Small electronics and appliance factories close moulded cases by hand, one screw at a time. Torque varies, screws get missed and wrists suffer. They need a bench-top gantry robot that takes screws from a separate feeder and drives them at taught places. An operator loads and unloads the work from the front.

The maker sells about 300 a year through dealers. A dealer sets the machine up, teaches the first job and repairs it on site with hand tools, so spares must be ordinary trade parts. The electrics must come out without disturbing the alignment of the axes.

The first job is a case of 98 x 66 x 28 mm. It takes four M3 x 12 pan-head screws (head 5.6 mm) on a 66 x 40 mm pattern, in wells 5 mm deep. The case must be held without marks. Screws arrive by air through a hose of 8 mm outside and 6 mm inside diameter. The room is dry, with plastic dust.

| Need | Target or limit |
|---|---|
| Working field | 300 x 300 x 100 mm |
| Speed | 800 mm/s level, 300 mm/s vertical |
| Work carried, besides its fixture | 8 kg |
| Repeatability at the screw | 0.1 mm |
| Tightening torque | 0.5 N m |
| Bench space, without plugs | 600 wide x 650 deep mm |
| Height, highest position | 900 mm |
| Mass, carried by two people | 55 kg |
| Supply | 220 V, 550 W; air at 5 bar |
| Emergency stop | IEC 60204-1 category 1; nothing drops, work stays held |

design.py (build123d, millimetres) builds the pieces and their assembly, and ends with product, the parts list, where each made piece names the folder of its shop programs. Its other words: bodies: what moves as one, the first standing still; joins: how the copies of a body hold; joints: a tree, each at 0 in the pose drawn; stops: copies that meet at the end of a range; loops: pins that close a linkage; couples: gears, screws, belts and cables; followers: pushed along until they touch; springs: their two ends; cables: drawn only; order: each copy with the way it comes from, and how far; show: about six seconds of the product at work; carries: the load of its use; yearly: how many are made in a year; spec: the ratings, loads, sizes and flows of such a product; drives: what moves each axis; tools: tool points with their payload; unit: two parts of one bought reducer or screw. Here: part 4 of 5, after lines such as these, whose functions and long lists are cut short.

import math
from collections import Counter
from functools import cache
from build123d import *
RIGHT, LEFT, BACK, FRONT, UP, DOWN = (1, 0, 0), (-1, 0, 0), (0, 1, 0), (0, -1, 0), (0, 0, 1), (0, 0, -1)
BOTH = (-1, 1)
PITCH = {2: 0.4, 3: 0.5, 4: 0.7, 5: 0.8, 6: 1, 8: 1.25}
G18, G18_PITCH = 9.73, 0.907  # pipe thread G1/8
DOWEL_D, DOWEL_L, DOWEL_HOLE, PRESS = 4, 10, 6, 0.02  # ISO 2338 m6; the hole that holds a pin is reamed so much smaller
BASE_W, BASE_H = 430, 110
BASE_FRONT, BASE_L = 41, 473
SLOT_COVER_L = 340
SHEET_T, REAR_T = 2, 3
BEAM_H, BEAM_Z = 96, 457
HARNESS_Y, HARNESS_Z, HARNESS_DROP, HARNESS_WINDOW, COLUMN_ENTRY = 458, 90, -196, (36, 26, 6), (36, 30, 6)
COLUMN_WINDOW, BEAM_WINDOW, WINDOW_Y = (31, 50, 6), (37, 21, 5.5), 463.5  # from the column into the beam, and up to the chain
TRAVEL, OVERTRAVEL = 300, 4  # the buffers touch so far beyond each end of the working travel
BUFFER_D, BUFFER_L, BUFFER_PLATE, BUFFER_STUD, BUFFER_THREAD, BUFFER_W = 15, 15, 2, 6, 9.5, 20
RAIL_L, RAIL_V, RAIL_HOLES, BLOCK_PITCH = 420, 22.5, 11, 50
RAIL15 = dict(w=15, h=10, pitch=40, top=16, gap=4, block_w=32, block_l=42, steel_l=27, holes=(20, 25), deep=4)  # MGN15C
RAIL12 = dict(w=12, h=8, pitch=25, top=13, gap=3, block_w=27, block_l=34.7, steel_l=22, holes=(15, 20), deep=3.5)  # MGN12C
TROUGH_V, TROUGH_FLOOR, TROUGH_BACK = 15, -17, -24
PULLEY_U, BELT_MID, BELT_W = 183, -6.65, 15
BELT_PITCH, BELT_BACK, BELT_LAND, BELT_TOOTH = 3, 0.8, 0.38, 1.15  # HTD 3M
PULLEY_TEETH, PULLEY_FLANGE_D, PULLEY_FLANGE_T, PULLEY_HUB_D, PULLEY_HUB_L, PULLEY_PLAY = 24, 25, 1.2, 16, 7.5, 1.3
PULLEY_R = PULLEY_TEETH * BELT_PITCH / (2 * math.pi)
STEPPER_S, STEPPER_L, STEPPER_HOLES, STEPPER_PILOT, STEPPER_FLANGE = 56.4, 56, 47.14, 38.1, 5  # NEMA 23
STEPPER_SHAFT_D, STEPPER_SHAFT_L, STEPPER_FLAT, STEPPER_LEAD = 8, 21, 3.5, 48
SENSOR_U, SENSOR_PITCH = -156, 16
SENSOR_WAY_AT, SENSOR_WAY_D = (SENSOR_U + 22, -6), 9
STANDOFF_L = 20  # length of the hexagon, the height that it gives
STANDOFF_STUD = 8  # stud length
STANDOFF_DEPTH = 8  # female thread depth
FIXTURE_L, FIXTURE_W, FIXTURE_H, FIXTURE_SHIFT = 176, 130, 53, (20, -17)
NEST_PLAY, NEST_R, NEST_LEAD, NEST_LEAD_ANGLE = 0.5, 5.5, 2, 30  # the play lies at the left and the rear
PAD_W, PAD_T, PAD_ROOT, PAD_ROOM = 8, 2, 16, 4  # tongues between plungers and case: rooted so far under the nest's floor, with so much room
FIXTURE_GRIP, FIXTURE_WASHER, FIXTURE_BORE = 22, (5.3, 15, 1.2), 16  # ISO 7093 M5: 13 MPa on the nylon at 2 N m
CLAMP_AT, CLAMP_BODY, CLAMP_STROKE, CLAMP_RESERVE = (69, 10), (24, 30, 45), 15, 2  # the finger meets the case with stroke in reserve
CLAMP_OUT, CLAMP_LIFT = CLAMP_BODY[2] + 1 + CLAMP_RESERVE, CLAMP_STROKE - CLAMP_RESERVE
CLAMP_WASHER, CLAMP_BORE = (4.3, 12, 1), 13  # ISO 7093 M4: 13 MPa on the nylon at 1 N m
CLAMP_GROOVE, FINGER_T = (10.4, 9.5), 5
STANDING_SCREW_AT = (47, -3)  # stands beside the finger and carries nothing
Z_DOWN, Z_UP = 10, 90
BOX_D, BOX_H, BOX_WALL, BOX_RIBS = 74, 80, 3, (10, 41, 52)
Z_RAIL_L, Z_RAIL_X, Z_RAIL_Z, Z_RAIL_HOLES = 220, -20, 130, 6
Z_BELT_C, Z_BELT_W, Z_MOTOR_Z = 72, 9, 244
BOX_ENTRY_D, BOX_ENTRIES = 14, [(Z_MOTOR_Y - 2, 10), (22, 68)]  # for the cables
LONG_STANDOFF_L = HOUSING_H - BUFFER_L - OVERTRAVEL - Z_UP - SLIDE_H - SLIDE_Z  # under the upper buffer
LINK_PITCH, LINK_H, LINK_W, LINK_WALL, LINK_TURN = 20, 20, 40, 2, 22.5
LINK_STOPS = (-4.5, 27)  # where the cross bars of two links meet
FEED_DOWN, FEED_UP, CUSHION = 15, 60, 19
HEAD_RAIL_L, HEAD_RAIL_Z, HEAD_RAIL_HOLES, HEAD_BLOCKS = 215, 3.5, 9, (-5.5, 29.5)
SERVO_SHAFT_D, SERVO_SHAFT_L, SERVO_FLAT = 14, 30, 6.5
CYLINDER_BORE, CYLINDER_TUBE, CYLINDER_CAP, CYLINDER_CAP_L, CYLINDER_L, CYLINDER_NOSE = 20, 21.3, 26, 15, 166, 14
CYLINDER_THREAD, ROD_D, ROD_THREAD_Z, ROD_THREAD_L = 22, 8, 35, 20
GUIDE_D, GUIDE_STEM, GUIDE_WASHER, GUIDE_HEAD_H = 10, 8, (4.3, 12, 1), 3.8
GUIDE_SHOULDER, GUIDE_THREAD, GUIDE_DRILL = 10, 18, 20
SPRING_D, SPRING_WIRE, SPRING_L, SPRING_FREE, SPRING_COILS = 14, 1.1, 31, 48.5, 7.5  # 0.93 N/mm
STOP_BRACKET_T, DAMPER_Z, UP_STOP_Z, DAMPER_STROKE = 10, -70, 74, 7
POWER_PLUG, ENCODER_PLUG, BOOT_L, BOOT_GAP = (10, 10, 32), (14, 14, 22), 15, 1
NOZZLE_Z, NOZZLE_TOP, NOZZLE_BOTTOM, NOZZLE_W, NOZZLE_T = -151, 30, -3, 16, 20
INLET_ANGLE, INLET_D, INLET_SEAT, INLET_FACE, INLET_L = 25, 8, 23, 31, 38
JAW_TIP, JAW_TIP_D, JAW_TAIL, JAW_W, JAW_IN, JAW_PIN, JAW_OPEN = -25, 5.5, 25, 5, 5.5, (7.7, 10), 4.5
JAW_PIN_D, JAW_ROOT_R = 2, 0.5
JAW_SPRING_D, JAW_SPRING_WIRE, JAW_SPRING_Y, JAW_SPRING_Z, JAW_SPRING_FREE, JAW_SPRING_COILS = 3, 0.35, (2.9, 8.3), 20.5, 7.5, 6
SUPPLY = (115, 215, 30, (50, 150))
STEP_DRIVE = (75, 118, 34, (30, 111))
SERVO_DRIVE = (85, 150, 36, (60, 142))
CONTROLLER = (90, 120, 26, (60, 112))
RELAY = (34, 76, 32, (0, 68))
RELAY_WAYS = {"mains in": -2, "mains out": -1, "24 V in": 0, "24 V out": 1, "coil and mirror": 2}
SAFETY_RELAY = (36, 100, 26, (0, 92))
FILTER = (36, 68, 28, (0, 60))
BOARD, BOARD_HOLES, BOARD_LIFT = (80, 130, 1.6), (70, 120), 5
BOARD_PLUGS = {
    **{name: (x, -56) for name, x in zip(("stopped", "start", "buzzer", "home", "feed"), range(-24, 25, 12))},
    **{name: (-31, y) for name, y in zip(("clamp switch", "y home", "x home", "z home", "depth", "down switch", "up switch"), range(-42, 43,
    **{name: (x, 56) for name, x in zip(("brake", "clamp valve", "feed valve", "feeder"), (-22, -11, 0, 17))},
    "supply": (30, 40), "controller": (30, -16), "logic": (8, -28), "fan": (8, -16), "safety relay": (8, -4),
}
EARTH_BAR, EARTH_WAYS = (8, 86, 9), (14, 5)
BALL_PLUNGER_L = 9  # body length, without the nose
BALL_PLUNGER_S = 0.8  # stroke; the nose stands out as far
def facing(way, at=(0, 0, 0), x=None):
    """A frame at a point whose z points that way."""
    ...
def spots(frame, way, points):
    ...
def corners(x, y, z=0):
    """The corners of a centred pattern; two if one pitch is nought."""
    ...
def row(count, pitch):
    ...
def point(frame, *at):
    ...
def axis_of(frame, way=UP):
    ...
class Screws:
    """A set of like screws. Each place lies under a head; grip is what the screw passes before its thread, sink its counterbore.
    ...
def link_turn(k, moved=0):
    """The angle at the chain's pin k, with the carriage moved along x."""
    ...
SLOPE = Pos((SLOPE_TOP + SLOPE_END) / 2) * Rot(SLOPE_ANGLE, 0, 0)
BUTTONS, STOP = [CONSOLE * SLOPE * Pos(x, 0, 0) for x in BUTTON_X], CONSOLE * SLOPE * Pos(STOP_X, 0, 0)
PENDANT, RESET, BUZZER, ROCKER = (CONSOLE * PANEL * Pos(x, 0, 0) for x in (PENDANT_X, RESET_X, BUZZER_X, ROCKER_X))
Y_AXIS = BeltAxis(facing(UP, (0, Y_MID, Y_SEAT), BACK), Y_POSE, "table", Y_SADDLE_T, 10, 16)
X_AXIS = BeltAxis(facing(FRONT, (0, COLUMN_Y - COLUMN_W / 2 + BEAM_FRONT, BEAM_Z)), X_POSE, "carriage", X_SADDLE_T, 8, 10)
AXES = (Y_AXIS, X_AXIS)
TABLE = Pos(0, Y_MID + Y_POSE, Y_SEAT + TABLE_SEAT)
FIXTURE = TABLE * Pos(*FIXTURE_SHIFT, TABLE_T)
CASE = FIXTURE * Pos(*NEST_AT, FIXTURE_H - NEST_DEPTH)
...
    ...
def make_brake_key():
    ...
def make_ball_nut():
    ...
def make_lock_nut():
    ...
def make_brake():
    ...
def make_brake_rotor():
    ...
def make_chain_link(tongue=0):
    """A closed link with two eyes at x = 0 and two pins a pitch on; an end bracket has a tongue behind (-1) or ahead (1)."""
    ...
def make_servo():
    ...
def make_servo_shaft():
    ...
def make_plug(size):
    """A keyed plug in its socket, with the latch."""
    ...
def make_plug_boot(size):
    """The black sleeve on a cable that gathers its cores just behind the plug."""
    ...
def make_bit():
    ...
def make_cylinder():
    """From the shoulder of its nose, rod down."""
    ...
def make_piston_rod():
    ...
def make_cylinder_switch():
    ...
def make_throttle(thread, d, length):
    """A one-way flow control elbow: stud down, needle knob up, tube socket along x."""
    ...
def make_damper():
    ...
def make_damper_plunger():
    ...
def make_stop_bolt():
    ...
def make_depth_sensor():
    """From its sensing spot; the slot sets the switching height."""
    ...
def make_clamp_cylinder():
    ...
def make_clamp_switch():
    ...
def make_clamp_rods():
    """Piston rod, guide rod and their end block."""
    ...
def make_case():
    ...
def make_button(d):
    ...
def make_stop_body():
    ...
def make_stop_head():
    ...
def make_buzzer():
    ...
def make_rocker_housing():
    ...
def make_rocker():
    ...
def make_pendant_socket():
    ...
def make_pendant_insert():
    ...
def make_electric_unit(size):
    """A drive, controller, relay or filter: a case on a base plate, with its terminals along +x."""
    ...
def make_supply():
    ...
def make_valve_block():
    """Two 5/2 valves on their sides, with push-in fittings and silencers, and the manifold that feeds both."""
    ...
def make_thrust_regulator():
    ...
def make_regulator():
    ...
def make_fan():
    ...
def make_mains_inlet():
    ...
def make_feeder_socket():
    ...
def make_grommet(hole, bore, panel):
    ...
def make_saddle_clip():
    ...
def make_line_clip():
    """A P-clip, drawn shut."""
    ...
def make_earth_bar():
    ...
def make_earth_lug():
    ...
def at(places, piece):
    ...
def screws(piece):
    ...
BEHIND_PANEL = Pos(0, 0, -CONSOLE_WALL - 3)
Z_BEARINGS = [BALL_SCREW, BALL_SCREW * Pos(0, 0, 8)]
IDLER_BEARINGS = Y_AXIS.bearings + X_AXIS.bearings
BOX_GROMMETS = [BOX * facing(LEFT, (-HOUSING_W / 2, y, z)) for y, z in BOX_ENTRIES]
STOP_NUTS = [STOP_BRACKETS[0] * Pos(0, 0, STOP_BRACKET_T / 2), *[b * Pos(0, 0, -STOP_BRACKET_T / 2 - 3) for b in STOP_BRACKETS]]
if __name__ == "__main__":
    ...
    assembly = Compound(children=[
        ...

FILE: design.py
        *at([Y_AXIS.motor, X_AXIS.motor, Z_MOTOR], make_stepper()),  # Stepper
        *at([Y_AXIS.motor, X_AXIS.motor, Z_MOTOR], make_stepper_shaft()),  # Stepper shaft
        *at([a.pulley for a in AXES], make_pulley(BELT_W, 0, RIM_HOLES)),  # Drive pulley
        *at([a.idler for a in AXES], make_idler()),  # Idler pulley
        *at(IDLER_BEARINGS, make_ring(5, 7.6, 4)),  # Idler inner ring
        *at(IDLER_BEARINGS, make_ring(7.8, 13, 4)),  # Idler outer ring
        *at([a.idler * Pos(0, 0, 4) for a in AXES], make_idler_spacer()),  # Idler spacer
        *at(Y_AXIS.shims + X_AXIS.shims, make_ring(5.1, 7.5, 1)),  # Idler shim
        *at([a.belt for a in AXES], make_belt(2 * PULLEY_U, BELT_W)),  # Long belt
        *at([a.saddle for a in AXES], make_belt_tongue()),  # Belt tongue
        *at([a.clamp for a in AXES], make_belt_clamp()),  # Belt clamp
        *at([Y_AXIS.flag, X_AXIS.flag], make_home_flag()),  # Home flag
        Z_FLAG * make_z_flag(),  # Z flag-1
        *at([Y_AXIS.sensor, X_AXIS.sensor, Z_SENSOR], make_home_sensor()),  # Home sensor
        *at([a.frame * Pos(*SENSOR_WAY_AT, TROUGH_FLOOR) for a in AXES], make_grommet(SENSOR_WAY_D, 7, TROUGH_FLOOR - TROUGH_BACK)),  # Sensor grommet
        TABLE * make_table(),  # Table-1
        FIXTURE * make_fixture(),  # Fixture-1
        *at([p * Pos(0, 0, -FIXTURE_WASHER[2]) for p in FIXTURE_SCREWS.places], make_ring(*FIXTURE_WASHER)),  # Fixture washer
        *at(PLUNGERS, make_ball_plunger_body()),  # Ball plunger
        *at([p * Pos(0, 0, NEST_PLAY - BALL_PLUNGER_S) for p in PLUNGERS], make_ball_plunger_ball()),  # Plunger ball
        CASE * make_case(),  # Workpiece-1
        CLAMP * make_clamp_cylinder(),  # Clamp cylinder-1
        *at([p * Pos(0, 0, -CLAMP_WASHER[2]) for p in CLAMP_SCREWS.places], make_ring(*CLAMP_WASHER)),  # Clamp washer
        CLAMP * make_clamp_rods(),  # Clamp rods-1
        CLAMP * Pos(*CLAMP_GROOVE, 0) * make_clamp_switch(),  # Clamp switch-1
        FINGER * make_clamp_finger(),  # Clamp finger-1
        FINGER * FINGER_FOOT * make_finger_pad(),  # Finger pad-1
        *at(CLAMP_PORTS, make_throttle(5, 10, 22)),  # Clamp throttle
        FIXTURE * Pos(*STANDING_SCREW_AT, FIXTURE_H) * make_nut(5, 8, 4.7),  # Nut M5-1
        Z_UNIT * make_z_housing(),  # Z housing-1
        TOP_CAP * make_z_top_cap(),  # Z top cap-1
        BOTTOM_CAP * make_z_bottom_cap(),  # Z bottom cap-1
        Z_COVER * make_z_cover(),  # Z cover-1
        BOX * make_motor_box(),  # Motor box-1
        LID * make_motor_box_lid(),  # Motor box lid-1
        *at(BOX_GROMMETS, make_grommet(BOX_ENTRY_D, 10, BOX_WALL)),  # Box grommet
        Z_MOTOR_BRACKET * make_z_motor_bracket(),  # Z motor bracket-1
        *at([p * Pos(0, 0, -SHEET_T - STEPPER_FLANGE - 3.2) for p in Z_MOTOR_SCREWS.places], make_nut(4, 7, 3.2)),  # Nut M4
        *at(spots(Z_SENSOR, UP, corners(SENSOR_PITCH, 0, 2)), make_nut(3, 5.5, 2.4)),  # Nut M3
        Z_RAIL * make_rail(RAIL15, Z_RAIL_L, Z_RAIL_HOLES),  # Z rail-1
        Z_SLIDE * make_z_slide(),  # Z slide-1
        BALL_SCREW * make_ball_screw(),  # Ball screw-1
        BALL_NUT * make_ball_nut(),  # Ball nut-1
        BEARING_BLOCK * make_bearing_block(),  # Bearing block-1
        RETAINER * make_bearing_retainer(),  # Bearing retainer-1
        *at(Z_BEARINGS, make_ring(10, 15.1, 8)),  # Thrust inner ring
        *at(Z_BEARINGS, make_ring(15.3, 26, 8)),  # Thrust outer ring
        RETAINER * make_lock_nut(),  # Lock nut-1
        BRAKE * Pos(0, 0, -5) * make_ring(6, 8.2, 5),  # Foot inner ring-1
        BRAKE * Pos(0, 0, -5) * make_ring(8.4, 13, 5),  # Foot outer ring-1
        BRAKE * make_brake(),  # Brake-1
        BRAKE * make_brake_rotor(),  # Brake rotor-1
        BRAKE * make_brake_key(),  # Brake key-1
        *at(Z_PULLEYS, make_pulley(Z_BELT_W, PULLEY_HUB_L, HUB_HOLES)),  # Z pulley
        Z_BELT * make_belt(Z_BELT_C, Z_BELT_W),  # Z belt-1
        SADDLE_CLIP * make_saddle_clip(),  # Saddle clip-1
        CHAIN_BRACKET * make_chain_bracket(),  # Chain bracket-1
        CHAIN_ANCHOR * make_chain_link(-1),  # Chain anchor-1
        *at(LINKS, make_chain_link()),  # Chain link
        CHAIN_END * make_chain_link(1),  # Chain end-1
        Z_PLATE * make_z_plate(),  # Z plate-1
        HEAD_PLATE * make_head_plate(),  # Head plate-1
        HEAD_RAIL * make_rail(RAIL12, HEAD_RAIL_L, HEAD_RAIL_HOLES),  # Head rail-1
        *at(FEED_BLOCKS, make_rail_block(RAIL12)),  # Head block
        BACK_PLATE * make_driver_plate(),  # Driver plate-1
        HEAD * make_motor_mount(),  # Motor mount-1
        HEAD * make_servo(),  # Spindle motor-1
        HEAD * make_servo_shaft(),  # Spindle shaft-1
        POWER_PLUG_AT * make_plug(POWER_PLUG),  # Motor plug-1
        POWER_PLUG_AT * Rot(180, 0, 0) * make_plug_boot(POWER_PLUG),  # Motor plug boot-1
        ENCODER_PLUG_AT * make_plug(ENCODER_PLUG),  # Encoder plug-1
        *at([ENCODER_PLUG_AT, ENCODER_PLUG_AT * Rot(180, 0, 0)], make_plug_boot(ENCODER_PLUG)),  # Encoder plug boot
        HEAD * make_chuck(),  # Chuck-1
        HEAD * Pos(0, 0, -SERVO_SHAFT_L) * make_bit(),  # Bit-1
        CYLINDER_BRACKET * make_cylinder_bracket(),  # Cylinder bracket-1
        CYLINDER * make_cylinder(),  # Feed cylinder-1
        CYLINDER_BRACKET * Pos(0, 0, -13) * Rot(0, 0, 30) * make_nut(CYLINDER_THREAD, 27, 5),  # Cylinder nut-1
        *at(CYLINDER_PORTS, make_throttle(G18, 13, 24)),  # Feed throttle
        *at(CYLINDER_SWITCHES, make_cylinder_switch()),  # Cylinder switch
        ROD * make_piston_rod(),  # Piston rod-1
        ROD * Pos(0, 0, SPRING_L) * make_nut(8, 13, 4),  # Rod nut-1
        ROD * make_guide_rod(),  # Guide rod-1
        GUIDE_SCREW.places[0] * Rot(180, 0, 0) * make_ring(*GUIDE_WASHER),  # Guide washer-1
        SPRING_FOOT * make_driver_spring(),  # Driver spring-1
        *at(STOP_BRACKETS, make_stop_bracket()),  # Stop bracket
        DAMPER * make_damper(),  # Damper-1
        DAMPER * make_damper_plunger(),  # Damper plunger-1
        UP_STOP * make_stop_bolt(),  # Stop bolt-1
        *at(STOP_NUTS, make_nut(10, 13, 3)),  # Stop nut
        DEPTH_SENSOR * make_depth_sensor(),  # Depth sensor-1
        ARM * make_nozzle_arm(),  # Nozzle arm-1
        NOZZLE * make_nozzle_body(),  # Nozzle body-1
        NOZZLE * INLET * Pos(0, 0, INLET_SEAT) * make_inlet_tube(),  # Inlet tube-1
        *at(JAWS, make_jaw()),  # Jaw
        *at([j * facing(BACK, (0, JAW_SPRING_Y[0], JAW_SPRING_Z)) for j in JAWS], make_jaw_spring()),  # Jaw spring
        *at([j * facing(RIGHT, (NOZZLE_W / 2, *JAW_PIN)) for j in JAWS], make_spring_pin_pin()),  # Jaw pin
        *at([d * Pos(0, 0, -DOWEL_L / 2) for d in DOWELS], make_pin(DOWEL_D, DOWEL_L)),  # Dowel
        *at(BUTTONS, make_button(16)),  # Push button
        *at([b * BEHIND_PANEL for b in (*BUTTONS, STOP, BUZZER)] + [FEEDER, THRUST], make_nut(16, 18, 3)),  # Panel nut M16
        RESET * make_button(12),  # Reset button-1
        RESET * BEHIND_PANEL * make_nut(12, 14, 3),  # Panel nut M12-1

        STOP * make_stop_body(),  # Emergency stop-1
        STOP * make_stop_head(),  # Emergency stop head-1
        BUZZER * make_buzzer(),  # Buzzer-1
        ROCKER * make_rocker_housing(),  # Mains switch-1
        ROCKER * make_rocker(),  # Mains rocker-1
        PENDANT * make_pendant_socket(),  # Pendant socket-1
        PENDANT * make_pendant_insert(),  # Pendant insert-1
        SUPPLY_AT * make_supply(),  # Power supply-1
        *at(STEP_DRIVES, make_electric_unit(STEP_DRIVE)),  # Stepper drive
        SERVO_DRIVE_AT * make_electric_unit(SERVO_DRIVE),  # Servo drive-1
        CONTROLLER_AT * make_electric_unit(CONTROLLER),  # Controller-1
        RELAY_AT * make_electric_unit(RELAY),  # Stop relay-1
        SAFETY_RELAY_AT * make_electric_unit(SAFETY_RELAY),  # Safety relay-1
        FILTER_AT * make_electric_unit(FILTER),  # Mains filter-1
        BOARD_AT * make_interface_board(),  # Interface board-1
        *at(spots(BOARD_AT, UP, corners(*BOARD_HOLES, -BOARD_LIFT)), make_ring(3.2, 6, BOARD_LIFT)),  # Board spacer
        VALVES[0] * make_valve_block(),  # Valve block-1
        THRUST * make_thrust_regulator(),  # Thrust regulator-1
        HARNESS_GROMMET * make_harness_grommet(),  # Harness grommet-1
        COLUMN_GROMMET * make_column_grommet(),  # Column grommet-1
        BEAM_GROMMET * make_beam_grommet(),  # Beam grommet-1
        LINE_CLIP * make_line_clip(),  # Line clip-1
        EARTH * make_earth_bar(),  # Earth bar-1
        *at([*EARTH_LUGS.values(), CARRIAGE_LUG], make_earth_lug()),  # Earth lug
        FAN * make_fan(),  # Fan-1
        MAINS_INLET * make_mains_inlet(),  # Mains inlet-1
        FEEDER * make_feeder_socket(),  # Feeder socket-1
        REGULATOR * make_regulator(),  # Filter regulator-1
        AIR_GROMMET * make_grommet(30, 25, REAR_T),  # Air grommet-1
        *screws("Button screw M3x4"),  # Button screw M3x4
        *screws("Button screw M3x6"),  # Button screw M3x6
        *screws("Button screw M3x8"),  # Button screw M3x8
        *screws("Button screw M3x10"),  # Button screw M3x10
        *screws("Button screw M4x6"),  # Button screw M4x6
        *screws("Button screw M4x10"),  # Button screw M4x10
        *screws("Button screw M4x40"),  # Button screw M4x40
        *screws("Cap screw M2x12"),  # Cap screw M2x12
        *screws("Cap screw M3x8"),  # Cap screw M3x8
        *screws("Cap screw M3x10"),  # Cap screw M3x10
        *screws("Cap screw M3x12"),  # Cap screw M3x12
        *screws("Cap screw M3x18"),  # Cap screw M3x18
        *screws("Cap screw M3x25"),  # Cap screw M3x25
        *screws("Cap screw M3x30"),  # Cap screw M3x30
        *screws("Cap screw M3x40"),  # Cap screw M3x40
        *screws("Cap screw M4x10"),  # Cap screw M4x10
        *screws("Cap screw M4x12"),  # Cap screw M4x12
        *screws("Cap screw M4x16"),  # Cap screw M4x16
        *screws("Cap screw M4x20"),  # Cap screw M4x20
        *screws("Cap screw M4x40"),  # Cap screw M4x40
        *screws("Cap screw M5x12"),  # Cap screw M5x12
        *screws("Cap screw M5x16"),  # Cap screw M5x16
        *screws("Cap screw M5x20"),  # Cap screw M5x20
        *screws("Cap screw M5x25"),  # Cap screw M5x25
        *screws("Cap screw M5x30"),  # Cap screw M5x30
        *screws("Cap screw M6x16"),  # Cap screw M6x16
        *screws("Cap screw M6x25"),  # Cap screw M6x25
        *screws("Pan screw M3x10"),  # Pan screw M3x10
        *screws("Pan screw M3x12"),  # Pan screw M3x12
        *screws("Pan screw M3x20"),  # Pan screw M3x20
        *screws("Hexagon screw M4x10"),  # Hexagon screw M4x10
        *screws("Set screw M4x4"),  # Set screw M4x4
    ])


# ---------------------------------------------------------------- product

EXTRUDED, PLATE, SHEET, STEEL, STAINLESS = "aluminium 6063-T6", "aluminium 6061-T6", "aluminium 5052-H32", "mild steel S235", "stainless steel 304"
FREE_CUTTING, HARD_STAINLESS, TOOL_STEEL = "stainless steel 303", "stainless steel 420", "tool steel O1"
ANODISED, PAINTED, ZINC = "anodised aluminium", "#d4d5d2 paint", "zinc steel"
MADE = [
    (EXTRUDED, ANODISED, ["Base side right", "Base side left", "Column right", "Column left", "Beam", "X cover", "Y bed", "Y cover", "Z housing", "Z cover", "Motor box"]),
    (EXTRUDED, "aluminium", ["Console angle"]),
    (EXTRUDED, PAINTED, ["Console"]),
    (SHEET, PAINTED, ["Console cheek"]),
    (SHEET, ANODISED, ["Column cap", "Motor box lid"]),
    (PLATE, "aluminium", ["Cross member", "Belt tongue", "Bearing block"]),
    (PLATE, ANODISED, ["X saddle", "Y saddle", "Y end plate", "Table", "Z top cap", "Z bottom cap", "Z slide", "Z plate", "Head plate", "Driver plate", "Motor mount", "Cylinder bracket", "Stop bracket", "Nozzle arm"]),
    (STEEL, PAINTED, ["Floor", "Rear panel", "Motor hood"]),
    (STEEL, ZINC, ["Motor plate", "Belt clamp", "Home flag", "Z flag", "Z motor bracket", "Chain bracket", "Bearing retainer", "Clamp finger"]),
    (STAINLESS, "stainless steel", ["Deck"]),
    (FREE_CUTTING, "stainless steel", ["Idler spacer", "Guide rod", "Chuck", "Inlet tube"]),
    (HARD_STAINLESS, "stainless steel", ["Nozzle body"]),
    (TOOL_STEEL, "bright steel", ["Jaw"]),
    ("spring steel", "bright steel", ["Driver spring", "Jaw spring"]),
    ("PA6", "#ede3bd plastic", ["Fixture", "Finger pad"]),
    ("PA12", "black plastic", ["Harness grommet", "Column grommet", "Beam grommet"]),
    ("PA12", "#c4c6c6 plastic", ["X cover end"]),
    ("FR4", "green plastic", ["Interface board"]),
]


def thread(d, pitch, start, end, male=False, frame=Location()):
    return {"male": male, "d": d, "pitch": pitch, "from": point(frame, 0, 0, start), "to": point(frame, 0, 0, end)}


def unit(name, material, finish, grams, *threads, **more):
    return {"bought": name, "material": material, "finish": finish, "grams": grams, **({"threads": list(threads)} if threads else {}), **more}


def standoff_unit(length, grams):
    stud, socket = thread(4, PITCH[4], -1.5 * PITCH[4], -STANDOFF_STUD, True), thread(4, PITCH[4], length, length - STANDOFF_DEPTH)
    return unit(f"male-female hexagon standoff M4 x {length} + 8, 7 across flats, brass", "brass", "nickel", grams, stud, socket)


def block_threads(size):
    return [thread(3, PITCH[3], 0, -size["deep"], frame=Pos(*p)) for p in corners(*size["holes"], size["top"])]


def copies(piece, *numbers):
    """Copies by number; one number counts them from 1."""
    return [f"{piece}-{n}" for n in (numbers if len(numbers) > 1 else range(1, numbers[0] + 1))]


def dowels(places):
    """The copies of the dowels at these places."""
    return [f"Dowel-{n}" for n, dowel in enumerate(DOWELS, 1) if any(dowel is place for place in places)]


STEPPER = "stepper motor NEMA 23 x 56, 1.2 N m, 2.8 A, 8 mm shaft"
SPINDLE = "AC servo motor 60 mm, 220 V 200 W, 0.64 N m, 3000 rpm, with encoder"
FEED_CYLINDER = "air cylinder MA 20 x 80, 157 N at 5 bar, with end bumpers and two magnetic switches 24 V on bands"
CLAMP_CYLINDER = "guided air cylinder 16 x 15, 86 N pulling at 5 bar"
SCREW_SET = "ball screw and nut 12 x 10, thread 190 long, ends machined"
BRAKE_UNIT = "spring-applied brake 0.5 N m, 24 V 7 W, bore 6, 46 x 25, flange"
CHAIN = "cable chain 20 x 40, pitch 20, radius 50, with end brackets"
ABSORBER = "shock absorber M10 x 1, stroke 7"
STOP_BUTTON = "emergency stop button 16 mm, 25 mm head, twist release, 2 NC"
MAINS_SWITCH = "lit rocker switch 31 x 25, cut-out 28.5 x 22, 2-pole, 250 V 16 A"
DSUB, FOOT = "D-sub socket DE-9", "rubber foot with stud 30 x 20, M8 x 20, 39 kg"
BUFFER_UNIT = "polyurethane stop buffer 15 x 15, 80 Shore A, stud M4 x 6"
PLUNGER_UNIT = "ball plunger M4 x 9, slot, steel, 4 to 9 N"
POWER_CONNECTOR = "locking wire-to-wire plug and socket, 4 ways, 250 V 9 A"
ENCODER_CONNECTOR = "locking wire-to-wire encoder plug and socket, 9 ways"
HUB_THREADS, RIM_THREADS = ([thread(4, PITCH[4], STEPPER_SHAFT_D / 2, r, frame=hole) for hole in holes] for r, holes in ((PULLEY_HUB_D / 2, HUB_HOLES), (PULLEY_R - BELT_LAND, RIM_HOLES)))
BOUGHT = {
    "Foot": unit(FOOT, "rubber", "black rubber", 13),
    "Foot stud": unit(FOOT, "steel", ZINC, 16, thread(8, PITCH[8], 0, 20, True)),
    "Slot nut": unit("slot nut M6, slot 6, with spring ball", "steel", ZINC, 6, thread(6, PITCH[6], 0.9, -5)),
    "Slot cover": unit(f"cover strip for slot 6, {SLOT_COVER_L} long", "PP", "#8d9192 plastic", 3.7, flexible=True),
    "Column sleeve": unit("steel distance sleeve 4.3 x 7 x 22", "steel", ZINC, 4),
    "Buffer": unit(BUFFER_UNIT, "TPU", "black plastic", 2.8),
    "Buffer stud": unit(BUFFER_UNIT, "steel", ZINC, 2.8, thread(4, PITCH[4], 0, -BUFFER_STUD, True)),
    "Buffer standoff": standoff_unit(STANDOFF_L, 7.21),
    "Long standoff": standoff_unit(LONG_STANDOFF_L, 21.6),
    "Fixture washer": unit("large washer 5.3 x 15 x 1.2", "steel", ZINC, 1.4),
    "Clamp washer": unit("large washer 4.3 x 12 x 1", "steel", ZINC, 0.8),
    "Ball plunger": unit(PLUNGER_UNIT, "mild steel", "blackened steel", 0.67, thread(4, PITCH[4], -BALL_PLUNGER_L, 0, True)),
    "Plunger ball": unit(PLUNGER_UNIT, "hardened steel", "bright steel", 0.064),  # the fixture's tongue presses it in by 0.3 of 0.8
    "Line clip": unit("nylon P-clip 8 mm, 10 wide, M4, black", "PA6", "black plastic", 0.75, flexible=True),
    "Long rail": unit(f"profile rail miniature 15, {RAIL_L} long", "bearing steel", "ground steel", 445),
    "Z rail": unit(f"profile rail miniature 15, {Z_RAIL_L} long", "bearing steel", "ground steel", 233),
    "Rail block": unit("profile rail carriage miniature 15, standard, 4.61 kN", "bearing steel", "ground steel", 59, *block_threads(RAIL15)),
    "Head rail": unit(f"profile rail miniature 12, {HEAD_RAIL_L} long", "bearing steel", "ground steel", 140),
    "Head block": unit("profile rail carriage miniature 12, standard, 2.84 kN", "bearing steel", "ground steel", 34, *block_threads(RAIL12)),
    "Stepper": unit(STEPPER, "steel", "black paint", 672),
    "Stepper shaft": unit(STEPPER, "steel", "bright steel", 28),
    "Drive pulley": unit("timing pulley HTD 3M, 24 teeth, 15 mm belt, bore 8, without hub", "aluminium 6061", "aluminium", 16, *RIM_THREADS),
    "Z pulley": unit("timing pulley HTD 3M, 24 teeth, 9 mm belt, bore 8", "aluminium 6061", "aluminium", 14, *HUB_THREADS),
    "Idler pulley": unit("toothed idler pulley HTD 3M, 24 teeth, 15 mm belt, seats 13", "aluminium 6061", "aluminium", 13),
    "Idler inner ring": {"bought": "BEARING 695"},
    "Idler outer ring": {"bought": "BEARING 695"},
    "Idler shim": unit("shim ring 5 x 7.5 x 1", "steel", "bright steel", 0.2),
    "Long belt": unit("timing belt round-tooth 3 mm, 15 wide, endless, 804 long, 268 teeth", "rubber", "black rubber", 26, flexible=True),
    "Z belt": unit("timing belt round-tooth 3 mm, 9 wide, endless, 216 long, 72 teeth", "rubber", "black rubber", 4.2, flexible=True),
    "Home sensor": unit("slotted optical sensor 24 V, NPN, 5 mm slot", "PBT", "black plastic", 3),
    "Workpiece": unit("workpiece: moulded case 98 x 66 x 28", "ABS", "black plastic", 70, prop=True),
    "Clamp cylinder": unit(CLAMP_CYLINDER, "aluminium", "aluminium", 70, *[thread(4, PITCH[4], 0, 9, frame=Pos(*p)) for p in corners(0, 22)], *[thread(5, PITCH[5], 0, -4.5, frame=CLAMP.inverse() * p) for p in CLAMP_PORTS]),
    "Clamp rods": unit(CLAMP_CYLINDER, "stainless steel", "stainless steel", 35, *[thread(4, PITCH[4], 0, 8, frame=facing(BACK, (-4, 0, CLAMP_OUT + z))) for z in (8, 22)]),
    "Clamp switch": unit("magnetic cylinder switch 24 V for a 4 mm round groove", "PA6", "black plastic", 0.3),
    "Clamp throttle": unit("one-way flow control elbow M5, tube 4", "PBT", "white plastic", 8, thread(5, PITCH[5], 0, -4, True)),
    "Feed throttle": unit("one-way flow control elbow G1/8, tube 4", "PBT", "white plastic", 17, thread(G18, G18_PITCH, 0, -4, True)),
    "Sensor grommet": unit("rubber grommet 9 x 7, panel 7", "rubber", "black rubber", 0.5),
    "Box grommet": unit("rubber grommet 14 x 10, panel 3", "rubber", "black rubber", 1),
    "Air grommet": unit("rubber grommet 30 x 25, panel 3", "rubber", "black rubber", 2),
    "Ball screw": unit(SCREW_SET, "bearing steel", "bright steel", 190, thread(10, 1, 16, 26, True)),
    "Ball nut": unit(SCREW_SET, "bearing steel", "grey steel", 137),
    "Thrust inner ring": unit("angular contact ball bearing 7000, 10 x 26 x 8", "bearing steel", "ground steel", 6),
    "Thrust outer ring": unit("angular contact ball bearing 7000, 10 x 26 x 8", "bearing steel", "ground steel", 13),
    "Lock nut": unit("self-locking shaft nut M10 x 1", "steel", "blackened steel", 9, thread(10, 1, 0, 9)),
    "Foot inner ring": {"bought": "BEARING 686"},
    "Foot outer ring": {"bought": "BEARING 686"},
    "Brake": unit(BRAKE_UNIT, "steel", ZINC, 177),
    "Brake rotor": unit(BRAKE_UNIT, "steel", "black linings", 13),
    "Brake key": unit("parallel key DIN 6885 A 2 x 2 x 8", "steel C45", "bright steel", 0.3),
    "Saddle clip": unit("saddle clip for a cable bundle 18 x 19", "PA6", "black plastic", 2),
    "Chain anchor": unit(CHAIN, "PA6-GF30", "black plastic", 8),
    "Chain link": unit(CHAIN, "PA6-GF30", "black plastic", 7),
    "Chain end": unit(CHAIN, "PA6-GF30", "black plastic", 8),
    "Spindle motor": unit(SPINDLE, "steel", "black paint", 800),
    "Spindle shaft": unit(SPINDLE, "steel", "bright steel", 105),
    "Motor plug": unit(POWER_CONNECTOR, "PA6", "white plastic", 5),
    "Motor plug boot": unit("cable boot for a plug 10 x 10", "PVC", "black plastic", 1),
    "Encoder plug": unit(ENCODER_CONNECTOR, "PA6", "white plastic", 6),
    "Encoder plug boot": unit("cable boot for a plug 14 x 14", "PVC", "black plastic", 1.5),
    "Bit": unit("screwdriver bit PH1, 4 x 145, hardened S2 steel", "tool steel", "bright steel", 14),
    "Feed cylinder": unit(FEED_CYLINDER, "stainless steel 304 and aluminium", "stainless steel", 172, thread(CYLINDER_THREAD, 1.5, 0, -CYLINDER_NOSE, True), *[thread(G18, G18_PITCH, 0, -6, frame=CYLINDER.inverse() * p) for p in CYLINDER_PORTS]),
    "Piston rod": unit(FEED_CYLINDER, "stainless steel", "chrome", 85, thread(ROD_D, PITCH[8], ROD_THREAD_Z, ROD_THREAD_Z - ROD_THREAD_L, True)),
    "Cylinder nut": unit("thin nut M22 x 1.5", "steel", ZINC, 10, thread(CYLINDER_THREAD, 1.5, 0, 5)),
    "Cylinder switch": unit(FEED_CYLINDER, "PA6 and stainless steel", "stainless steel", 4),
    "Guide washer": unit("large washer 4.3 x 12 x 1", "steel", ZINC, 0.8),
    "Damper": unit(ABSORBER, "steel", "blackened steel", 22, thread(10, 1, 0, -44, True)),
    "Damper plunger": unit(ABSORBER, "steel", "black plastic", 3),
    "Stop bolt": unit("stop bolt M10 x 1 x 38 with urethane nose", "steel", "blackened steel", 24, thread(10, 1, 42, 4, True)),
    "Stop nut": unit("thin nut M10 x 1, 13 across flats", "steel", ZINC, 2, thread(10, 1, 0, 3)),
    "Depth sensor": unit("inductive proximity sensor 24 V, NPN, flat, 3 mm range, slotted", "PBT", "black plastic", 6),
    "Push button": unit("stainless push button 16 mm, 24 V 2 A", "stainless steel", "stainless steel", 14, thread(16, 1, 0, -15, True)),
    "Reset button": unit("stainless push button 12 mm, 24 V 2 A", "stainless steel", "stainless steel", 8, thread(12, 1, 0, -15, True)),
    "Panel nut M16": unit("panel nut M16 x 1", "brass", "nickel", 2, thread(16, 1, 0, 3)),
    "Panel nut M12": unit("panel nut M12 x 1", "brass", "nickel", 1.5, thread(12, 1, 0, 3)),
    "Emergency stop": unit(STOP_BUTTON, "PA6", "#e6c31e plastic", 10, thread(16, 1, 0, -10, True)),
    "Emergency stop head": unit(STOP_BUTTON, "PA6", "#d5243a plastic", 5),
    "Buzzer": unit("flashing buzzer 16 mm, 24 V 0.5 W", "PC", "#4a1016 plastic", 9, thread(16, 1, 0, -24, True)),
    "Mains switch": unit(MAINS_SWITCH, "PA66", "black plastic", 11),
    "Mains rocker": unit(MAINS_SWITCH, "PC", "#d8321e plastic", 3.6),
    "Pendant socket": unit(DSUB, "steel", "nickel", 5),
    "Pendant insert": unit(DSUB, "PBT", "#2f5590 plastic", 1),
    "Power supply": unit("enclosed power supply 220 V to 24 V 14.6 A 350 W", "aluminium", "aluminium", 760, *[thread(4, PITCH[4], 0, 4.5, frame=Pos(*p)) for p in corners(*SUPPLY[3])]),
    "Stepper drive": unit("microstep drive 24 V 4.2 A", "aluminium", "black paint", 280),
    "Servo drive": unit("servo drive 220 V 200 W with torque mode", "aluminium", "dark grey paint", 650),
    "Controller": unit("screw driving controller 24 V 5 W, three axes and a torque spindle, RS232", "steel", "dark grey paint", 350),
    "Stop relay": unit("mini contactor 24 V coil, 3 NO and a mirror NC, 20 A at 250 V AC and 24 V DC, flange mount", "PC", "grey plastic", 120),
    "Safety relay": unit("safety relay 24 V 2 W, two channels, monitored reset, 1 instant and 2 delayed NO", "PC", "#e6c31e plastic", 150),
    "Mains filter": unit("mains filter 250 V 6 A", "steel", "nickel", 110),
    "Board spacer": unit(f"spacer sleeve 3.2 x 6 x {BOARD_LIFT}", "PA6", "white plastic", 0.2),
    "Valve block": unit("manifold of two 5/2 solenoid air valves, spring return, 24 V 2.5 W each, with fittings", "aluminium", "aluminium", 276),
    "Thrust regulator": unit("miniature air pressure regulator with return flow, tube 4, panel thread M16 x 1", "PBT", "grey plastic", 28, thread(16, 1, -REAR_T, 6, True)),
    "Earth bar": unit("earth terminal bar, 14 ways", "brass", "brass", 42),
    "Earth lug": unit("toothed ring terminal M3 for an earth wire of 1.5 mm2", "copper", "tin", 1),
    "Fan": unit("fan 60 x 15, 24 V 2 W", "PBT", "black plastic", 40),
    "Mains inlet": unit("IEC inlet C14 with slow fuse 250 V 5 A", "PA66", "black plastic", 18),
    "Feeder socket": unit("circular socket GX16, 5 pins", "zinc", "nickel", 12, thread(16, 1, -REAR_T, 9.5, True)),
    "Filter regulator": unit("air filter regulator G1/8 with water separator, 10 bar", "aluminium", "grey plastic", 160),
    "Jaw pin": unit(f"slotted spring pin ISO 8752 {JAW_PIN_D} x {NOZZLE_W}, heavy duty, 2.82 kN", "spring steel", "blackened steel", 0.236, flexible=True),
    "Dowel": {"bought": f"ISO2338 {DOWEL_D}x{DOWEL_L}"},
    "Rod nut": {"bought": "ISO4035 M8"},
    **{f"Nut M{d}": {"bought": f"ISO4032 M{d}"} for d in (3, 4, 5, 8)},
    **{s.piece: {"bought": f"{s.standard} M{s.d}x{s.length}", "finish": "blackened steel" if s.d == 6 else ZINC} for s in Screws.sets},
}

PLANNED = {
    "Fixture": {"threads": [thread(5, PITCH[5], 0, -STANDING_SCREW.thread, frame=Pos(*STANDING_SCREW_AT, FIXTURE_H)), *[thread(4, PITCH[4], -BALL_PLUNGER_L - 1, NEST_PLAY - PAD_ROOM, frame=FIXTURE.inverse() * p) for p in PLUNGERS]]},
    "Stop bracket": {"threads": [thread(10, 1, -STOP_BRACKET_T / 2, STOP_BRACKET_T / 2)]},
    "Guide rod": {"threads": [thread(ROD_D, PITCH[8], SPRING_L, SPRING_L - GUIDE_THREAD)]},
}

CHAIN_PINS = range(10, 26)  # the pins that turn over the X travel
CARRIAGE_EARTH = f"Earth lug-{len(EARTH_LUGS) + 1}"
POWER_PLUG_PARTS, ENCODER_PLUG_PARTS = ["Motor plug-1", "Motor plug boot-1"], ["Encoder plug-1", *copies("Encoder plug boot", 2)]
BODIES = {
    "frame": ["Floor-1"],
    "table": ["Y saddle-1", *copies("Rail block", 4), "Belt tongue-1", "Belt clamp-1", "Home flag-1", "Table-1", "Fixture-1", "Workpiece-1", "Clamp cylinder-1", "Clamp switch-1", *copies("Clamp throttle", 2), "Nut M5-1",
              *copies("Buffer", 2), *copies("Buffer stud", 2), "Buffer standoff-1", *copies("Fixture washer", 4), *copies("Clamp washer", 2), *copies("Ball plunger", 2), *copies("Plunger ball", 2)],
    "finger": ["Clamp rods-1", "Clamp finger-1", "Finger pad-1"],
    "carriage": ["X saddle-1", *copies("Rail block", 5, 6, 7, 8), "Belt tongue-2", "Belt clamp-2", "Home flag-2", "Z housing-1", "Z top cap-1", "Z bottom cap-1", "Z cover-1", "Motor box-1", "Motor box lid-1",
                 *copies("Box grommet", 2), "Z motor bracket-1", *copies("Nut M4", 4), *copies("Nut M3", 2), "Z rail-1",
                 "Stepper-3", "Bearing block-1", "Bearing retainer-1", *copies("Buffer", 3, 4), *copies("Buffer stud", 3, 4), CARRIAGE_EARTH,
                 *copies("Thrust outer ring", 2), "Foot outer ring-1", "Brake-1", "Z belt-1", "Saddle clip-1", "Chain bracket-1", "Chain end-1", *copies("Chain link", 27, 28), "Home sensor-3"],
    "head": ["Z slide-1", *copies("Rail block", 9, 10), "Ball nut-1", "Z flag-1", "Z plate-1", "Head plate-1", "Head rail-1", "Cylinder bracket-1", "Feed cylinder-1", "Cylinder nut-1", *copies("Feed throttle", 2),
             *copies("Cylinder switch", 2), *copies("Stop bracket", 2), "Damper-1", "Stop bolt-1", *copies("Stop nut", 3), "Depth sensor-1", "Nozzle arm-1", "Nozzle body-1", "Inlet tube-1", *copies("Jaw pin", 2),
             *copies("Jaw spring", 2), *copies("Buffer", 5, 6), *copies("Buffer stud", 5, 6), "Buffer standoff-2", "Long standoff-1"],
    "rod": ["Piston rod-1", "Rod nut-1", "Guide rod-1", "Guide washer-1", "Driver spring-1"],
    "driver": [*copies("Head block", 2), "Driver plate-1", "Motor mount-1", "Spindle motor-1", *POWER_PLUG_PARTS, *ENCODER_PLUG_PARTS],  # the plugs only hang on the motor's leads
    "spindle": ["Spindle shaft-1", "Chuck-1", "Bit-1"],
    "plunger": ["Damper plunger-1"],
    "rear jaw": ["Jaw-1"],
    "front jaw": ["Jaw-2"],
    "y motor": ["Stepper shaft-1", "Drive pulley-1"],
    "x motor": ["Stepper shaft-2", "Drive pulley-2"],
    "y idler": ["Idler pulley-1", *copies("Idler outer ring", 1, 2)],
    "x idler": ["Idler pulley-2", *copies("Idler outer ring", 3, 4)],
    "z motor": ["Stepper shaft-3", "Z pulley-1"],
    "z screw": ["Ball screw-1", *copies("Thrust inner ring", 2), "Lock nut-1", "Foot inner ring-1", "Brake rotor-1", "Brake key-1", "Z pulley-2"],
    **{f"link {k + 1}": [f"Chain link-{k + 1}"] for k in CHAIN_PINS},
}
for fixing in Screws.sets:
    BODIES[fixing.body] += fixing.copies
for pins, _, body in DOWEL_SETS:
    BODIES[body] += dowels(pins)


def joint(name, kind, on, moves, frame, way=UP, **more):
    return {"name": name, "type": kind, "on": on, "moves": moves, "at": point(frame), "axis": axis_of(frame, way), **more}


# From stop to stop; the controller works within 300 x 300 x 100
Y_RANGE, X_RANGE = ([s * (TRAVEL / 2 + OVERTRAVEL) - axis.pose for s in BOTH] for axis in AXES)
Z_RANGE = [-Z_DOWN - OVERTRAVEL, Z_UP + OVERTRAVEL]
JOINTS = [
    joint("y", "slide", "frame", "table", Y_AXIS.saddle, RIGHT, range=Y_RANGE, after={"z": Z_UP}),  # the nozzle must be over the work
    joint("x", "slide", "frame", "carriage", X_AXIS.saddle, RIGHT, range=X_RANGE),
    joint("z", "slide", "carriage", "head", Z_BLOCKS[0], RIGHT, range=Z_RANGE),
    joint("feed", "slide", "head", "rod", ROD, range=[-FEED_DOWN, FEED_UP]),
    joint("cushion", "slide", "rod", "driver", ROD, range=[0, CUSHION]),
    joint("spindle", "hinge", "driver", "spindle", HEAD, DOWN),
    joint("damper", "slide", "head", "plunger", DAMPER, range=[-DAMPER_STROKE, 0]),
    joint("clamp", "slide", "table", "finger", CLAMP, range=[-CLAMP_RESERVE, CLAMP_LIFT]),  # the finger meets the case at 0
    *[joint(name, "hinge", "head", name, jaw * Pos(0, *JAW_PIN), RIGHT, range=[0, JAW_OPEN]) for name, jaw in zip(("rear jaw", "front jaw"), JAWS)],
    *[joint(f"{name} motor", "hinge", "frame", f"{name} motor", axis.pulley) for name, axis in zip("yx", AXES)],
    *[joint(f"{name} idler", "hinge", "frame", f"{name} idler", axis.idler) for name, axis in zip("yx", AXES)],
    joint("z screw", "hinge", "carriage", "z screw", BALL_SCREW),
    joint("z motor", "hinge", "carriage", "z motor", Z_MOTOR),
    *[joint(f"chain {k}", "hinge", f"link {k}" if k > CHAIN_PINS[0] else "frame", f"link {k + 1}", LINKS[k], FRONT, range=[stop - link_turn(k) for stop in LINK_STOPS], limp=True) for k in CHAIN_PINS],
]


def put(names, way=None, travel=0, **more):
    return {"put": [names] if isinstance(names, str) else names, **({"from": list(way), "travel": travel} if way else {}), **more}


def drive_in(*sets, only=slice(None), then=None):
    """The steps that put sets of screws in, each along its axis; then is the rest of the way out."""
    steps = []
    for s in sets:
        ways, travel = {}, s.length + s.sink + (20 if then else 10)
        for name, place in list(zip(s.copies, s.places))[only]:
            ways.setdefault(tuple(axis_of(place)), []).append(name)
        steps += [put(names, path=[[travel * v for v in way], then]) if then else put(names, way, travel) for way, names in ways.items()]
    return steps


def group(name, steps, way, travel, **more):
    """A sub-assembly that is built aside and then put in."""
    return [{"group": name, "steps": steps}, put(f"@{name}", way, travel, **more)]


def earth_steps(name):
    n = list(EARTH_LUGS).index(name)
    return [put(f"Earth lug-{n + 1}", axis_of(EARTH_LUGS[name]), 50), *drive_in(LUG_SCREWS, only=slice(n, n + 1))]


def belt_axis_steps(n, name, axis, *before_buffers):
    """Drive, rails and saddle go onto the bed of belt axis n."""
    up, down, start, end, across = (axis_of(axis.frame, way) for way in (UP, DOWN, LEFT, RIGHT, BACK))
    low, high, four = 2 * n - 1, 2 * n, range(4 * n - 3, 4 * n + 1)
    return [
        put([f"Home sensor-{n}", f"Sensor grommet-{n}"], up, 50), *drive_in(axis.sensor_screws),
        *group(f"{name} motor", [
            put(f"Motor plate-{n}"), put([f"Stepper-{n}", f"Stepper shaft-{n}"], down, 30), *drive_in(axis.motor_screws),
            put(f"Drive pulley-{n}", up, 30), *drive_in(PULLEY_SCREWS[n - 1])], down, 80),
        put(f"Idler shim-{low}", up, 50),
        *group(f"{name} belt", [  # the idler goes in with the belt, whose slack end drops over the drive pulley's flange
            put(f"Idler pulley-{n}"), put([f"Idler inner ring-{low}", f"Idler outer ring-{low}"], down, 10),
            put(f"Idler spacer-{n}", up, 25), put([f"Idler inner ring-{high}", f"Idler outer ring-{high}"], up, 10),
            put(f"Long belt-{n}", in_place="wound"), put(f"Belt tongue-{n}", up, 30), put(f"Belt clamp-{n}", across, 10), *drive_in(axis.clamp_screws),
            put(f"Home flag-{n}", up, 30), *drive_in(axis.flag_screws)], up, 50),
        put(f"Idler shim-{high}", up, 30), *drive_in(axis.axle, axis.plate_screws),
        put(copies("Long rail", low, high), up, 40), *drive_in(axis.rail_screws),
        put(copies("Rail block", *four[::2]), start, RAIL_L / 2 + axis.pose + 10), put(copies("Rail block", *four[1::2]), end, RAIL_L / 2 - axis.pose + 40),
        *group(f"{name} saddle", [
            put(f"{name.upper()} saddle-1"), *before_buffers, *[put([f"Buffer-{k}", f"Buffer stud-{k}"], way, 15) for k, way in ((low, start), (high, end))]], up, 40),
        *drive_in(axis.block_screws, axis.tongue_screws),
    ]


def side_steps(name, n, outward, ledge_dowels, foot_dowels, *more):
    """A base side gets its angles, dowels and earth lug on the bench."""
    return group(f"{name} side", [
        put(f"Base side {name}-1"), put(dowels(ledge_dowels), UP, 70), put(dowels(foot_dowels), outward, 15), *earth_steps(f"{name} side"), *more,
        put(copies("Console angle", 2 * n - 1, 2 * n), -Vector(outward), 30), *drive_in(ANGLE_SCREWS, only=slice(2 * n - 2, 2 * n))], BACK, 40)


SLOPE_OUT, SLOPE_IN = axis_of(SLOPE), axis_of(SLOPE, DOWN)
BASE_STEPS = [
    put("Console-1"), put(copies("Push button", 3), SLOPE_OUT, 35), put(["Emergency stop-1", "Emergency stop head-1"], SLOPE_OUT, 35),
    put(copies("Panel nut M16", 4), path=[[26 * v for v in SLOPE_IN], [0, 40, 0]]),
    put(["Reset button-1", "Buzzer-1"], FRONT, 45), put(["Panel nut M12-1", "Panel nut M16-5"], BACK, 50),
    put(["Mains switch-1", "Mains rocker-1"], FRONT, 40), put(["Pendant socket-1", "Pendant insert-1"], FRONT, 30), *drive_in(PENDANT_SCREWS),
    *earth_steps("console"), put("Console cheek-1", LEFT, 10), put("Console cheek-2", RIGHT, 10), *drive_in(CHEEK_SCREWS),
    *side_steps("left", 1, LEFT, LEFT_LEDGE_DOWELS, LEFT_FOOT_DOWELS, put("Harness grommet-1", RIGHT, 50)),
    *side_steps("right", 2, RIGHT, RIGHT_LEDGE_DOWELS, RIGHT_FOOT_DOWELS), *drive_in(CONSOLE_SCREWS),
    *group("y module", [
        put("Y bed-1"), put(dowels(BED_DOWELS), DOWN, 15), *belt_axis_steps(1, "y", Y_AXIS, put("Buffer standoff-1", BACK, 15)),
        put(copies("Cross member", 2), DOWN, 70), *drive_in(BED_SCREWS)], UP, 120),
    *drive_in(CROSS_SCREWS),
    *group("floor", [  # wired on the bench; for service it comes out downward with all the electrics
        put("Floor-1"), *[put([f"Foot-{n}", f"Foot stud-{n}"], DOWN, 25) for n in (1, 2, 3, 4)], put(copies("Nut M8", 4), UP, 25),
        put("Power supply-1", UP, 40), *drive_in(SUPPLY_SCREWS),
        put([*copies("Stepper drive", 3), "Servo drive-1", "Controller-1", "Stop relay-1", "Safety relay-1", "Mains filter-1"], UP, 40), *drive_in(BOX_SCREWS),
        put(copies("Board spacer", 4), UP, 40), put("Interface board-1", UP, 40), *drive_in(BOARD_SCREWS),
        put("Valve block-1", UP, 45), *drive_in(VALVE_SCREWS), put("Earth bar-1", UP, 40), *drive_in(EARTH_BAR_SCREWS)], DOWN, 60),
    *drive_in(FLOOR_SCREWS),
]

TABLE_STEPS = [
    *group("y cover", [put("Y cover-1"), put("Y end plate-1", FRONT, 10), put("Y end plate-2", BACK, 10), *drive_in(Y_END_SCREWS, only=slice(1, None, 2))], UP, 40),
    *drive_in(Y_END_SCREWS, only=slice(0, None, 2)),
    put(dowels(TABLE_DOWELS), UP, 15), *group("table", [put("Table-1"), put(dowels(FIXTURE_DOWELS), UP, 15)], UP, 15), *drive_in(TABLE_SCREWS),
    *group("fixture", [
        put("Fixture-1"), put(["Ball plunger-1", "Plunger ball-1"], LEFT, 20), put(["Ball plunger-2", "Plunger ball-2"], BACK, 35),
        *group("clamp", [put(["Clamp cylinder-1", "Clamp rods-1"]), put("Clamp switch-1", DOWN, 45), put(copies("Clamp throttle", 2), RIGHT, 10)], UP, 40),
        put(copies("Clamp washer", 2), DOWN, 20), *drive_in(CLAMP_SCREWS),
        *group("standing screw", [put(STANDING_SCREW.copies), put("Nut M5-1", DOWN, 20)], UP, 45)], UP, 20),
    put(copies("Fixture washer", 4), UP, 60), *drive_in(FIXTURE_SCREWS),
    put("Workpiece-1", UP, 50), *group("finger", [put("Clamp finger-1"), put("Finger pad-1", DOWN, 15)], UP, 40), *drive_in(FINGER_SCREWS),
]
BRIDGE_STEPS = [
    put(copies("Slot nut", 8), BACK, 130),
    # The harness is drawn through the left column and the beam while their windows and ends are open
    *group("left column", [put("Column left-1"), *earth_steps("left column"), put("Column grommet-1", RIGHT, 20)], LEFT, 20), *drive_in(COLUMN_BOLTS, only=slice(4)),
    *group("beam", [
        put("Beam-1"), put(dowels(LEFT_BEAM_DOWELS), LEFT, 15), put(dowels(RIGHT_BEAM_DOWELS), RIGHT, 15), put("Beam grommet-1", UP, 15),
        *earth_steps("beam"), *belt_axis_steps(2, "x", X_AXIS)], RIGHT, 20),
    put("Column right-1", RIGHT, 20), *drive_in(COLUMN_BOLTS, only=slice(4, None)),
    put(copies("Column sleeve", 7), LEFT, 30), put(copies("Column sleeve", *range(8, 15)), RIGHT, 30), *drive_in(BEAM_SCREWS),
    put(copies("Column cap", 2), UP, 10), *drive_in(COLUMN_CAP_SCREWS),
    put("X cover-1", FRONT, 25), put(copies("X cover end", 2), FRONT, 25), *drive_in(X_COVER_SCREWS),
]
Z_STEPS = [
    put(dowels(HOUSING_DOWELS), FRONT, 15), *group("z housing", [put("Z housing-1"), put(dowels(CAP_DOWELS), DOWN, 15)], FRONT, 15), *drive_in(HOUSING_SCREWS),
    put("Z rail-1", FRONT, 45), *drive_in(Z_RAIL_SCREWS), put(copies("Rail block", 9, 10), DOWN, 140),
    put("Z slide-1", FRONT, 45), *drive_in(Z_BLOCK_SCREWS_LOW, Z_BLOCK_SCREWS_HIGH), put("Z flag-1", FRONT, 40), *drive_in(Z_FLAG_SCREWS),
    put("Home sensor-3", FRONT, 30), put(copies("Nut M3", 2), FRONT, 30), *drive_in(Z_SENSOR_SCREWS),
    put(["Ball screw-1", "Ball nut-1"], UP, 285), *drive_in(NUT_SCREWS),
    put("Buffer standoff-2", DOWN, 15), put(["Buffer-5", "Buffer stud-5"], DOWN, 15), put("Long standoff-1", UP, 15), put(["Buffer-6", "Buffer stud-6"], UP, 15),
    *group("thrust bearing", [
        put("Bearing block-1"), *[put([f"Thrust inner ring-{n}", f"Thrust outer ring-{n}"], UP, 25) for n in (1, 2)],
        put("Bearing retainer-1", UP, 10), *drive_in(RETAINER_SCREWS)], UP, 60),
    put(dowels(BLOCK_DOWELS), BACK, 20), put("Lock nut-1", UP, 40), put("Z pulley-2", UP, 30), *drive_in(PULLEY_SCREWS[3]),
    put("Z motor bracket-1", BACK, 20), *drive_in(BEARING_BLOCK_SCREWS, Z_BRACKET_SCREW),
    put(["Stepper-3", "Stepper shaft-3"], path=[[0, 0, -25], [0, 90, 0]]), put(copies("Nut M4", 4), DOWN, 55), *drive_in(Z_MOTOR_SCREWS),
    put("Z pulley-1", UP, 30), *drive_in(PULLEY_SCREWS[2]), put("Z belt-1", in_place="wound"),  # the belt slides on with this pulley
    put("Brake key-1", path=[[5, 0, 0], [0, -30, 0]]),
    *group("brake", [
        put("Z bottom cap-1"), put(["Foot inner ring-1", "Foot outer ring-1"], UP, 10), put(["Brake-1", "Brake rotor-1"], UP, 10), *drive_in(BRAKE_SCREWS)], DOWN, 40),
    *drive_in(BOTTOM_CAP_SCREWS),
    *group("motor box", [
        put("Motor box-1"), put(copies("Box grommet", 2), LEFT, 10), put("Chain bracket-1", BACK, 10), *drive_in(CHAIN_BRACKET_SCREWS),
        put(CARRIAGE_EARTH, LEFT, 10), *drive_in(CARRIAGE_LUG_SCREW),
        put("Z top cap-1", UP, 10), *drive_in(TOP_CAP_SCREWS, only=slice(4, None))], BACK, 140),
    *drive_in(TOP_CAP_SCREWS, only=slice(4)),
    put("Motor box lid-1", BACK, 80), *drive_in(LID_SCREWS),
    put("Z cover-1", FRONT, 20), *drive_in(Z_COVER_SCREWS),
    put("Saddle clip-1", LEFT, 10), *drive_in(CLIP_SCREWS),
    *group("chain", [put("Chain anchor-1"), *[put(link, in_place="opened") for link in (*copies("Chain link", len(LINKS)), "Chain end-1")]], BACK, 60),  # bought with its links snapped together
    *drive_in(ANCHOR_SCREWS, CHAIN_END_SCREWS),
]
HEAD_STEPS = [
    put("Z plate-1", FRONT, 15), *drive_in(Z_PLATE_SCREWS), put(dowels(HEAD_DOWELS), FRONT, 15),
    *group("head", [
        put("Head plate-1"), put("Head rail-1", FRONT, 15), *drive_in(HEAD_RAIL_SCREWS), put("Depth sensor-1", FRONT, 30), *drive_in(DEPTH_SENSOR_SCREWS),
        *group("air slide", [
            put("Driver plate-1"), put("Head block-1", BACK, 15), put("Head block-2", BACK, 15), *drive_in(FEED_BLOCK_SCREWS),
            *group("mount", [
                put("Motor mount-1"), put(dowels(MOUNT_DOWELS), BACK, 25), put("Guide rod-1", UP, 20), put("Guide washer-1", DOWN, 10), *drive_in(GUIDE_SCREW)], FRONT, 25),
            *drive_in(MOUNT_SCREWS)], UP, 150),
        put(copies("Stop bracket", 2), FRONT, 60), *drive_in(STOP_BRACKET_SCREWS)], FRONT, 15),
    *drive_in(HEAD_PLATE_SCREWS, then=[0, -100, 0]), put("Stop bolt-1", UP, 55), put("Stop nut-3", UP, 40),
    put("Driver spring-1", UP, 120),
    put(["Damper-1", "Damper plunger-1"], DOWN, 110), put("Stop nut-1", path=[[0, 0, 44], [30, 0, 0]]), put("Stop nut-2", DOWN, 60),
    put("Cylinder bracket-1", UP, 40), *drive_in(CYLINDER_BRACKET_SCREWS), put("Cylinder nut-1", FRONT, 40),
    *group("cylinder", [
        put(["Feed cylinder-1", "Piston rod-1", *copies("Cylinder switch", 2)]), put("Rod nut-1", DOWN, 25),
        put(copies("Feed throttle", 2), axis_of(CYLINDER, RIGHT), 10)], UP, 110),
    put(["Spindle motor-1", "Spindle shaft-1"], UP, 60), *drive_in(SERVO_SCREWS), put(POWER_PLUG_PARTS, UP, 30), put(ENCODER_PLUG_PARTS, FRONT, 30),
    put("Chuck-1", DOWN, 35), *group("arm", [put("Nozzle arm-1"), put(dowels(ARM_DOWELS), BACK, 15)], FRONT, 110), *drive_in(ARM_SCREWS),
    put("Bit-1", DOWN, 100), *drive_in(CHUCK_SET_SCREWS),
    *group("nozzle", [
        put("Nozzle body-1"), put("Inlet tube-1", axis_of(INLET), 20), put("Jaw spring-1", BACK, 15), put("Jaw spring-2", FRONT, 15),
        put("Jaw-1", BACK, 15), put("Jaw-2", FRONT, 15), put(copies("Jaw pin", 2), RIGHT, 20)], DOWN, 70),
    *drive_in(ARM_CLAMP_SCREW),
]
CLOSING_STEPS = [  # once every cable and tube is connected
    put("Motor hood-1", BACK, 30), *drive_in(HOOD_SCREWS),
    *group("right deck", [put("Deck-1"), *earth_steps("right deck")], BACK, BASE_L + 10),
    *group("left deck", [put("Deck-2"), *earth_steps("left deck")], BACK, BASE_L + 10),
    *group("rear panel", [
        put("Rear panel-1"), put("Fan-1", FRONT, 20), *drive_in(FAN_SCREWS), put(["Mains inlet-1", "Filter regulator-1", "Line clip-1"], BACK, 35), *drive_in(INLET_SCREWS, LINE_CLIP_SCREWS),
        put(["Feeder socket-1", "Thrust regulator-1"], FRONT, 45), put(copies("Panel nut M16", 6, 7), BACK, 35), put("Air grommet-1", BACK, 35), *earth_steps("rear panel")], BACK, 50),
    *drive_in(REAR_SCREWS), put(copies("Slot cover", 2), LEFT, 10), put(copies("Slot cover", 3, 4), RIGHT, 10),
]

BLACK, GREY, RED, BROWN, GREEN, AIR = "black rubber", "grey rubber", "#b02820 plastic", "#6b4226 plastic", "#7fae2c plastic", "#e4e7ea plastic"
BEND, WIRE_Z, EARTH_Z = 3.6, 67, 63  # bend radius in diameters; heights of the wiring over the units in the base


def run(body, d, *marks, radius=None):
    """Points and directions along a line through marks on one body, with its corners rounded."""
    marks = [Vector(m) for m in marks]
    legs = [b - a for a, b in zip(marks, marks[1:])]
    ways = [leg.normalized() for leg in legs]
    halves = [0, *(math.radians(a.get_angle(b)) / 2 for a, b in zip(ways, ways[1:])), 0]
    room = [leg.length / (math.tan(a) + math.tan(b) + 1e-6) for leg, a, b in zip(legs, halves, halves[1:])]
    path = [(marks[0], ways[0])]
    for k in range(1, len(legs)):
        r, into, out = min(radius or BEND * d, *room[k - 1:k + 1]), ways[k - 1], ways[k]
        path.append((marks[k] - into * r * math.tan(halves[k]), into))
        if halves[k] > 0.3:
            path.append((marks[k] + (out - into).normalized() * r * (1 / math.cos(halves[k]) - 1), (into + out).normalized()))
        path.append((marks[k] + out * r * math.tan(halves[k]), out))
    path.append((marks[-1], ways[-1]))
    kept = [step for step, after in zip(path, path[1:]) if (after[0] - step[0]).length > 0.5] + path[-1:]
    return [[body, [round(v, 2) for v in at], [round(v, 4) for v in way]] for at, way in kept]


def cable(d, finish, *runs):
    return {"d": d, "finish": finish, "through": [step for part in runs for step in part]}


def fixed(d, finish, *marks):
    return cable(d, finish, run("frame", d, *marks))


def above(at, z=WIRE_Z):
    return (at[0], at[1], z)


def jumper(d, finish, start, end, *via, z=WIRE_Z):
    """A lead from one terminal in the base, over the units, to another."""
    return fixed(d, finish, start, *[above(at, z) for at in (start, *via, end)], end)


def terminal(at, size, n):
    return point(at, size[0] / 2 - 5, 10 * n, 16)


def supply_terminal(n):
    return point(SUPPLY_AT, 9.5 * n, SUPPLY[1] / 2 - 8, 16)


def board_plug(name, aside=0):
    return point(BOARD_AT * Pos(*BOARD_PLUGS[name]), 0, aside, BOARD[2])


def to_earth(n):
    """Down into way n of the earth bar."""
    end = point(EARTH, 0, row(*EARTH_WAYS)[n], EARTH_BAR[2] - 1)
    return [above(end, EARTH_Z), end]


def earth_wire(n, *marks):
    return fixed(2.5, GREEN, *marks, *to_earth(n))


def relay_terminal(name):
    return terminal(RELAY_AT, RELAY, RELAY_WAYS[name])


def safety_terminal(n):
    return terminal(SAFETY_RELAY_AT, SAFETY_RELAY, n)


def from_terminal(at):
    """Up from a terminal and under the rear cross member."""
    return [at, above(at), (min(at[0], -70) - 40, 392, WIRE_Z)]


def up_the_column(y, layer):
    """A lane from the base into the left column and up to the beam."""
    x, z = layer - BASE_W / 2 - 17, HARNESS_Z - 2 + layer
    return [(-150, HARNESS_Y + y, z), (x, HARNESS_Y + y, z), (x, HARNESS_Y + y, BEAM_Z - 19)]


def into_beam(y, layer, z):
    """A front lane up the column, which steps back to pass the upper window at height z."""
    *lane, (x, front, _) = up_the_column(y, layer)
    return [*lane, (x, front, z - 70), (x, WINDOW_Y - 11, z - 30), (x, WINDOW_Y - 11, z), (HARNESS_DROP, WINDOW_Y - 11, z)]


def trunk(d, finish, start, y, layer, finish_marks, *beyond):
    """A cable from the base, up the column and through the chain to the carriage."""
    x, across = HARNESS_DROP + layer, y - 6
    lane = [point(link, LINK_PITCH / 2, across, -layer) for link in LINKS]
    rising = run("frame", d, *start, *up_the_column(y, layer), (x, lane[0][1], BEAM_Z + 21), (x, *lane[0][1:]), lane[CHAIN_PINS[0] - 1])
    rolling = [[f"link {k + 1}", lane[k], axis_of(LINKS[k], RIGHT)] for k in CHAIN_PINS]
    return cable(d, finish, rising, rolling, run("carriage", d, lane[CHAIN_PINS.stop], (finish_marks[0][0], *lane[-1][1:]), *finish_marks), *beyond)


def through_clip(out, up, ahead):
    """Through the clip on the Z housing, and on toward the front."""
    return [point(SADDLE_CLIP, up, y, out) for y in (30, -ahead)]


def through_box(n, aside, *inside):
    """Through a grommet of the motor box, and on inside the Z unit."""
    return [point(BOX_GROMMETS[n], aside, 0, 30), *[point(Z_UNIT, *at) for at in inside]]


def socket_of(throttle, length, out=0):
    return point(throttle, 10 + out, 0, 0.4 * length)


def motor_socket(motor, out=0):
    return point(motor, 0, -STEPPER_S / 2 - 3 - out, -STEPPER_LEAD)


def on_head(body, d, *marks, radius=None):
    return run(body, d, *[point(HEAD, *at) for at in marks], radius=radius)
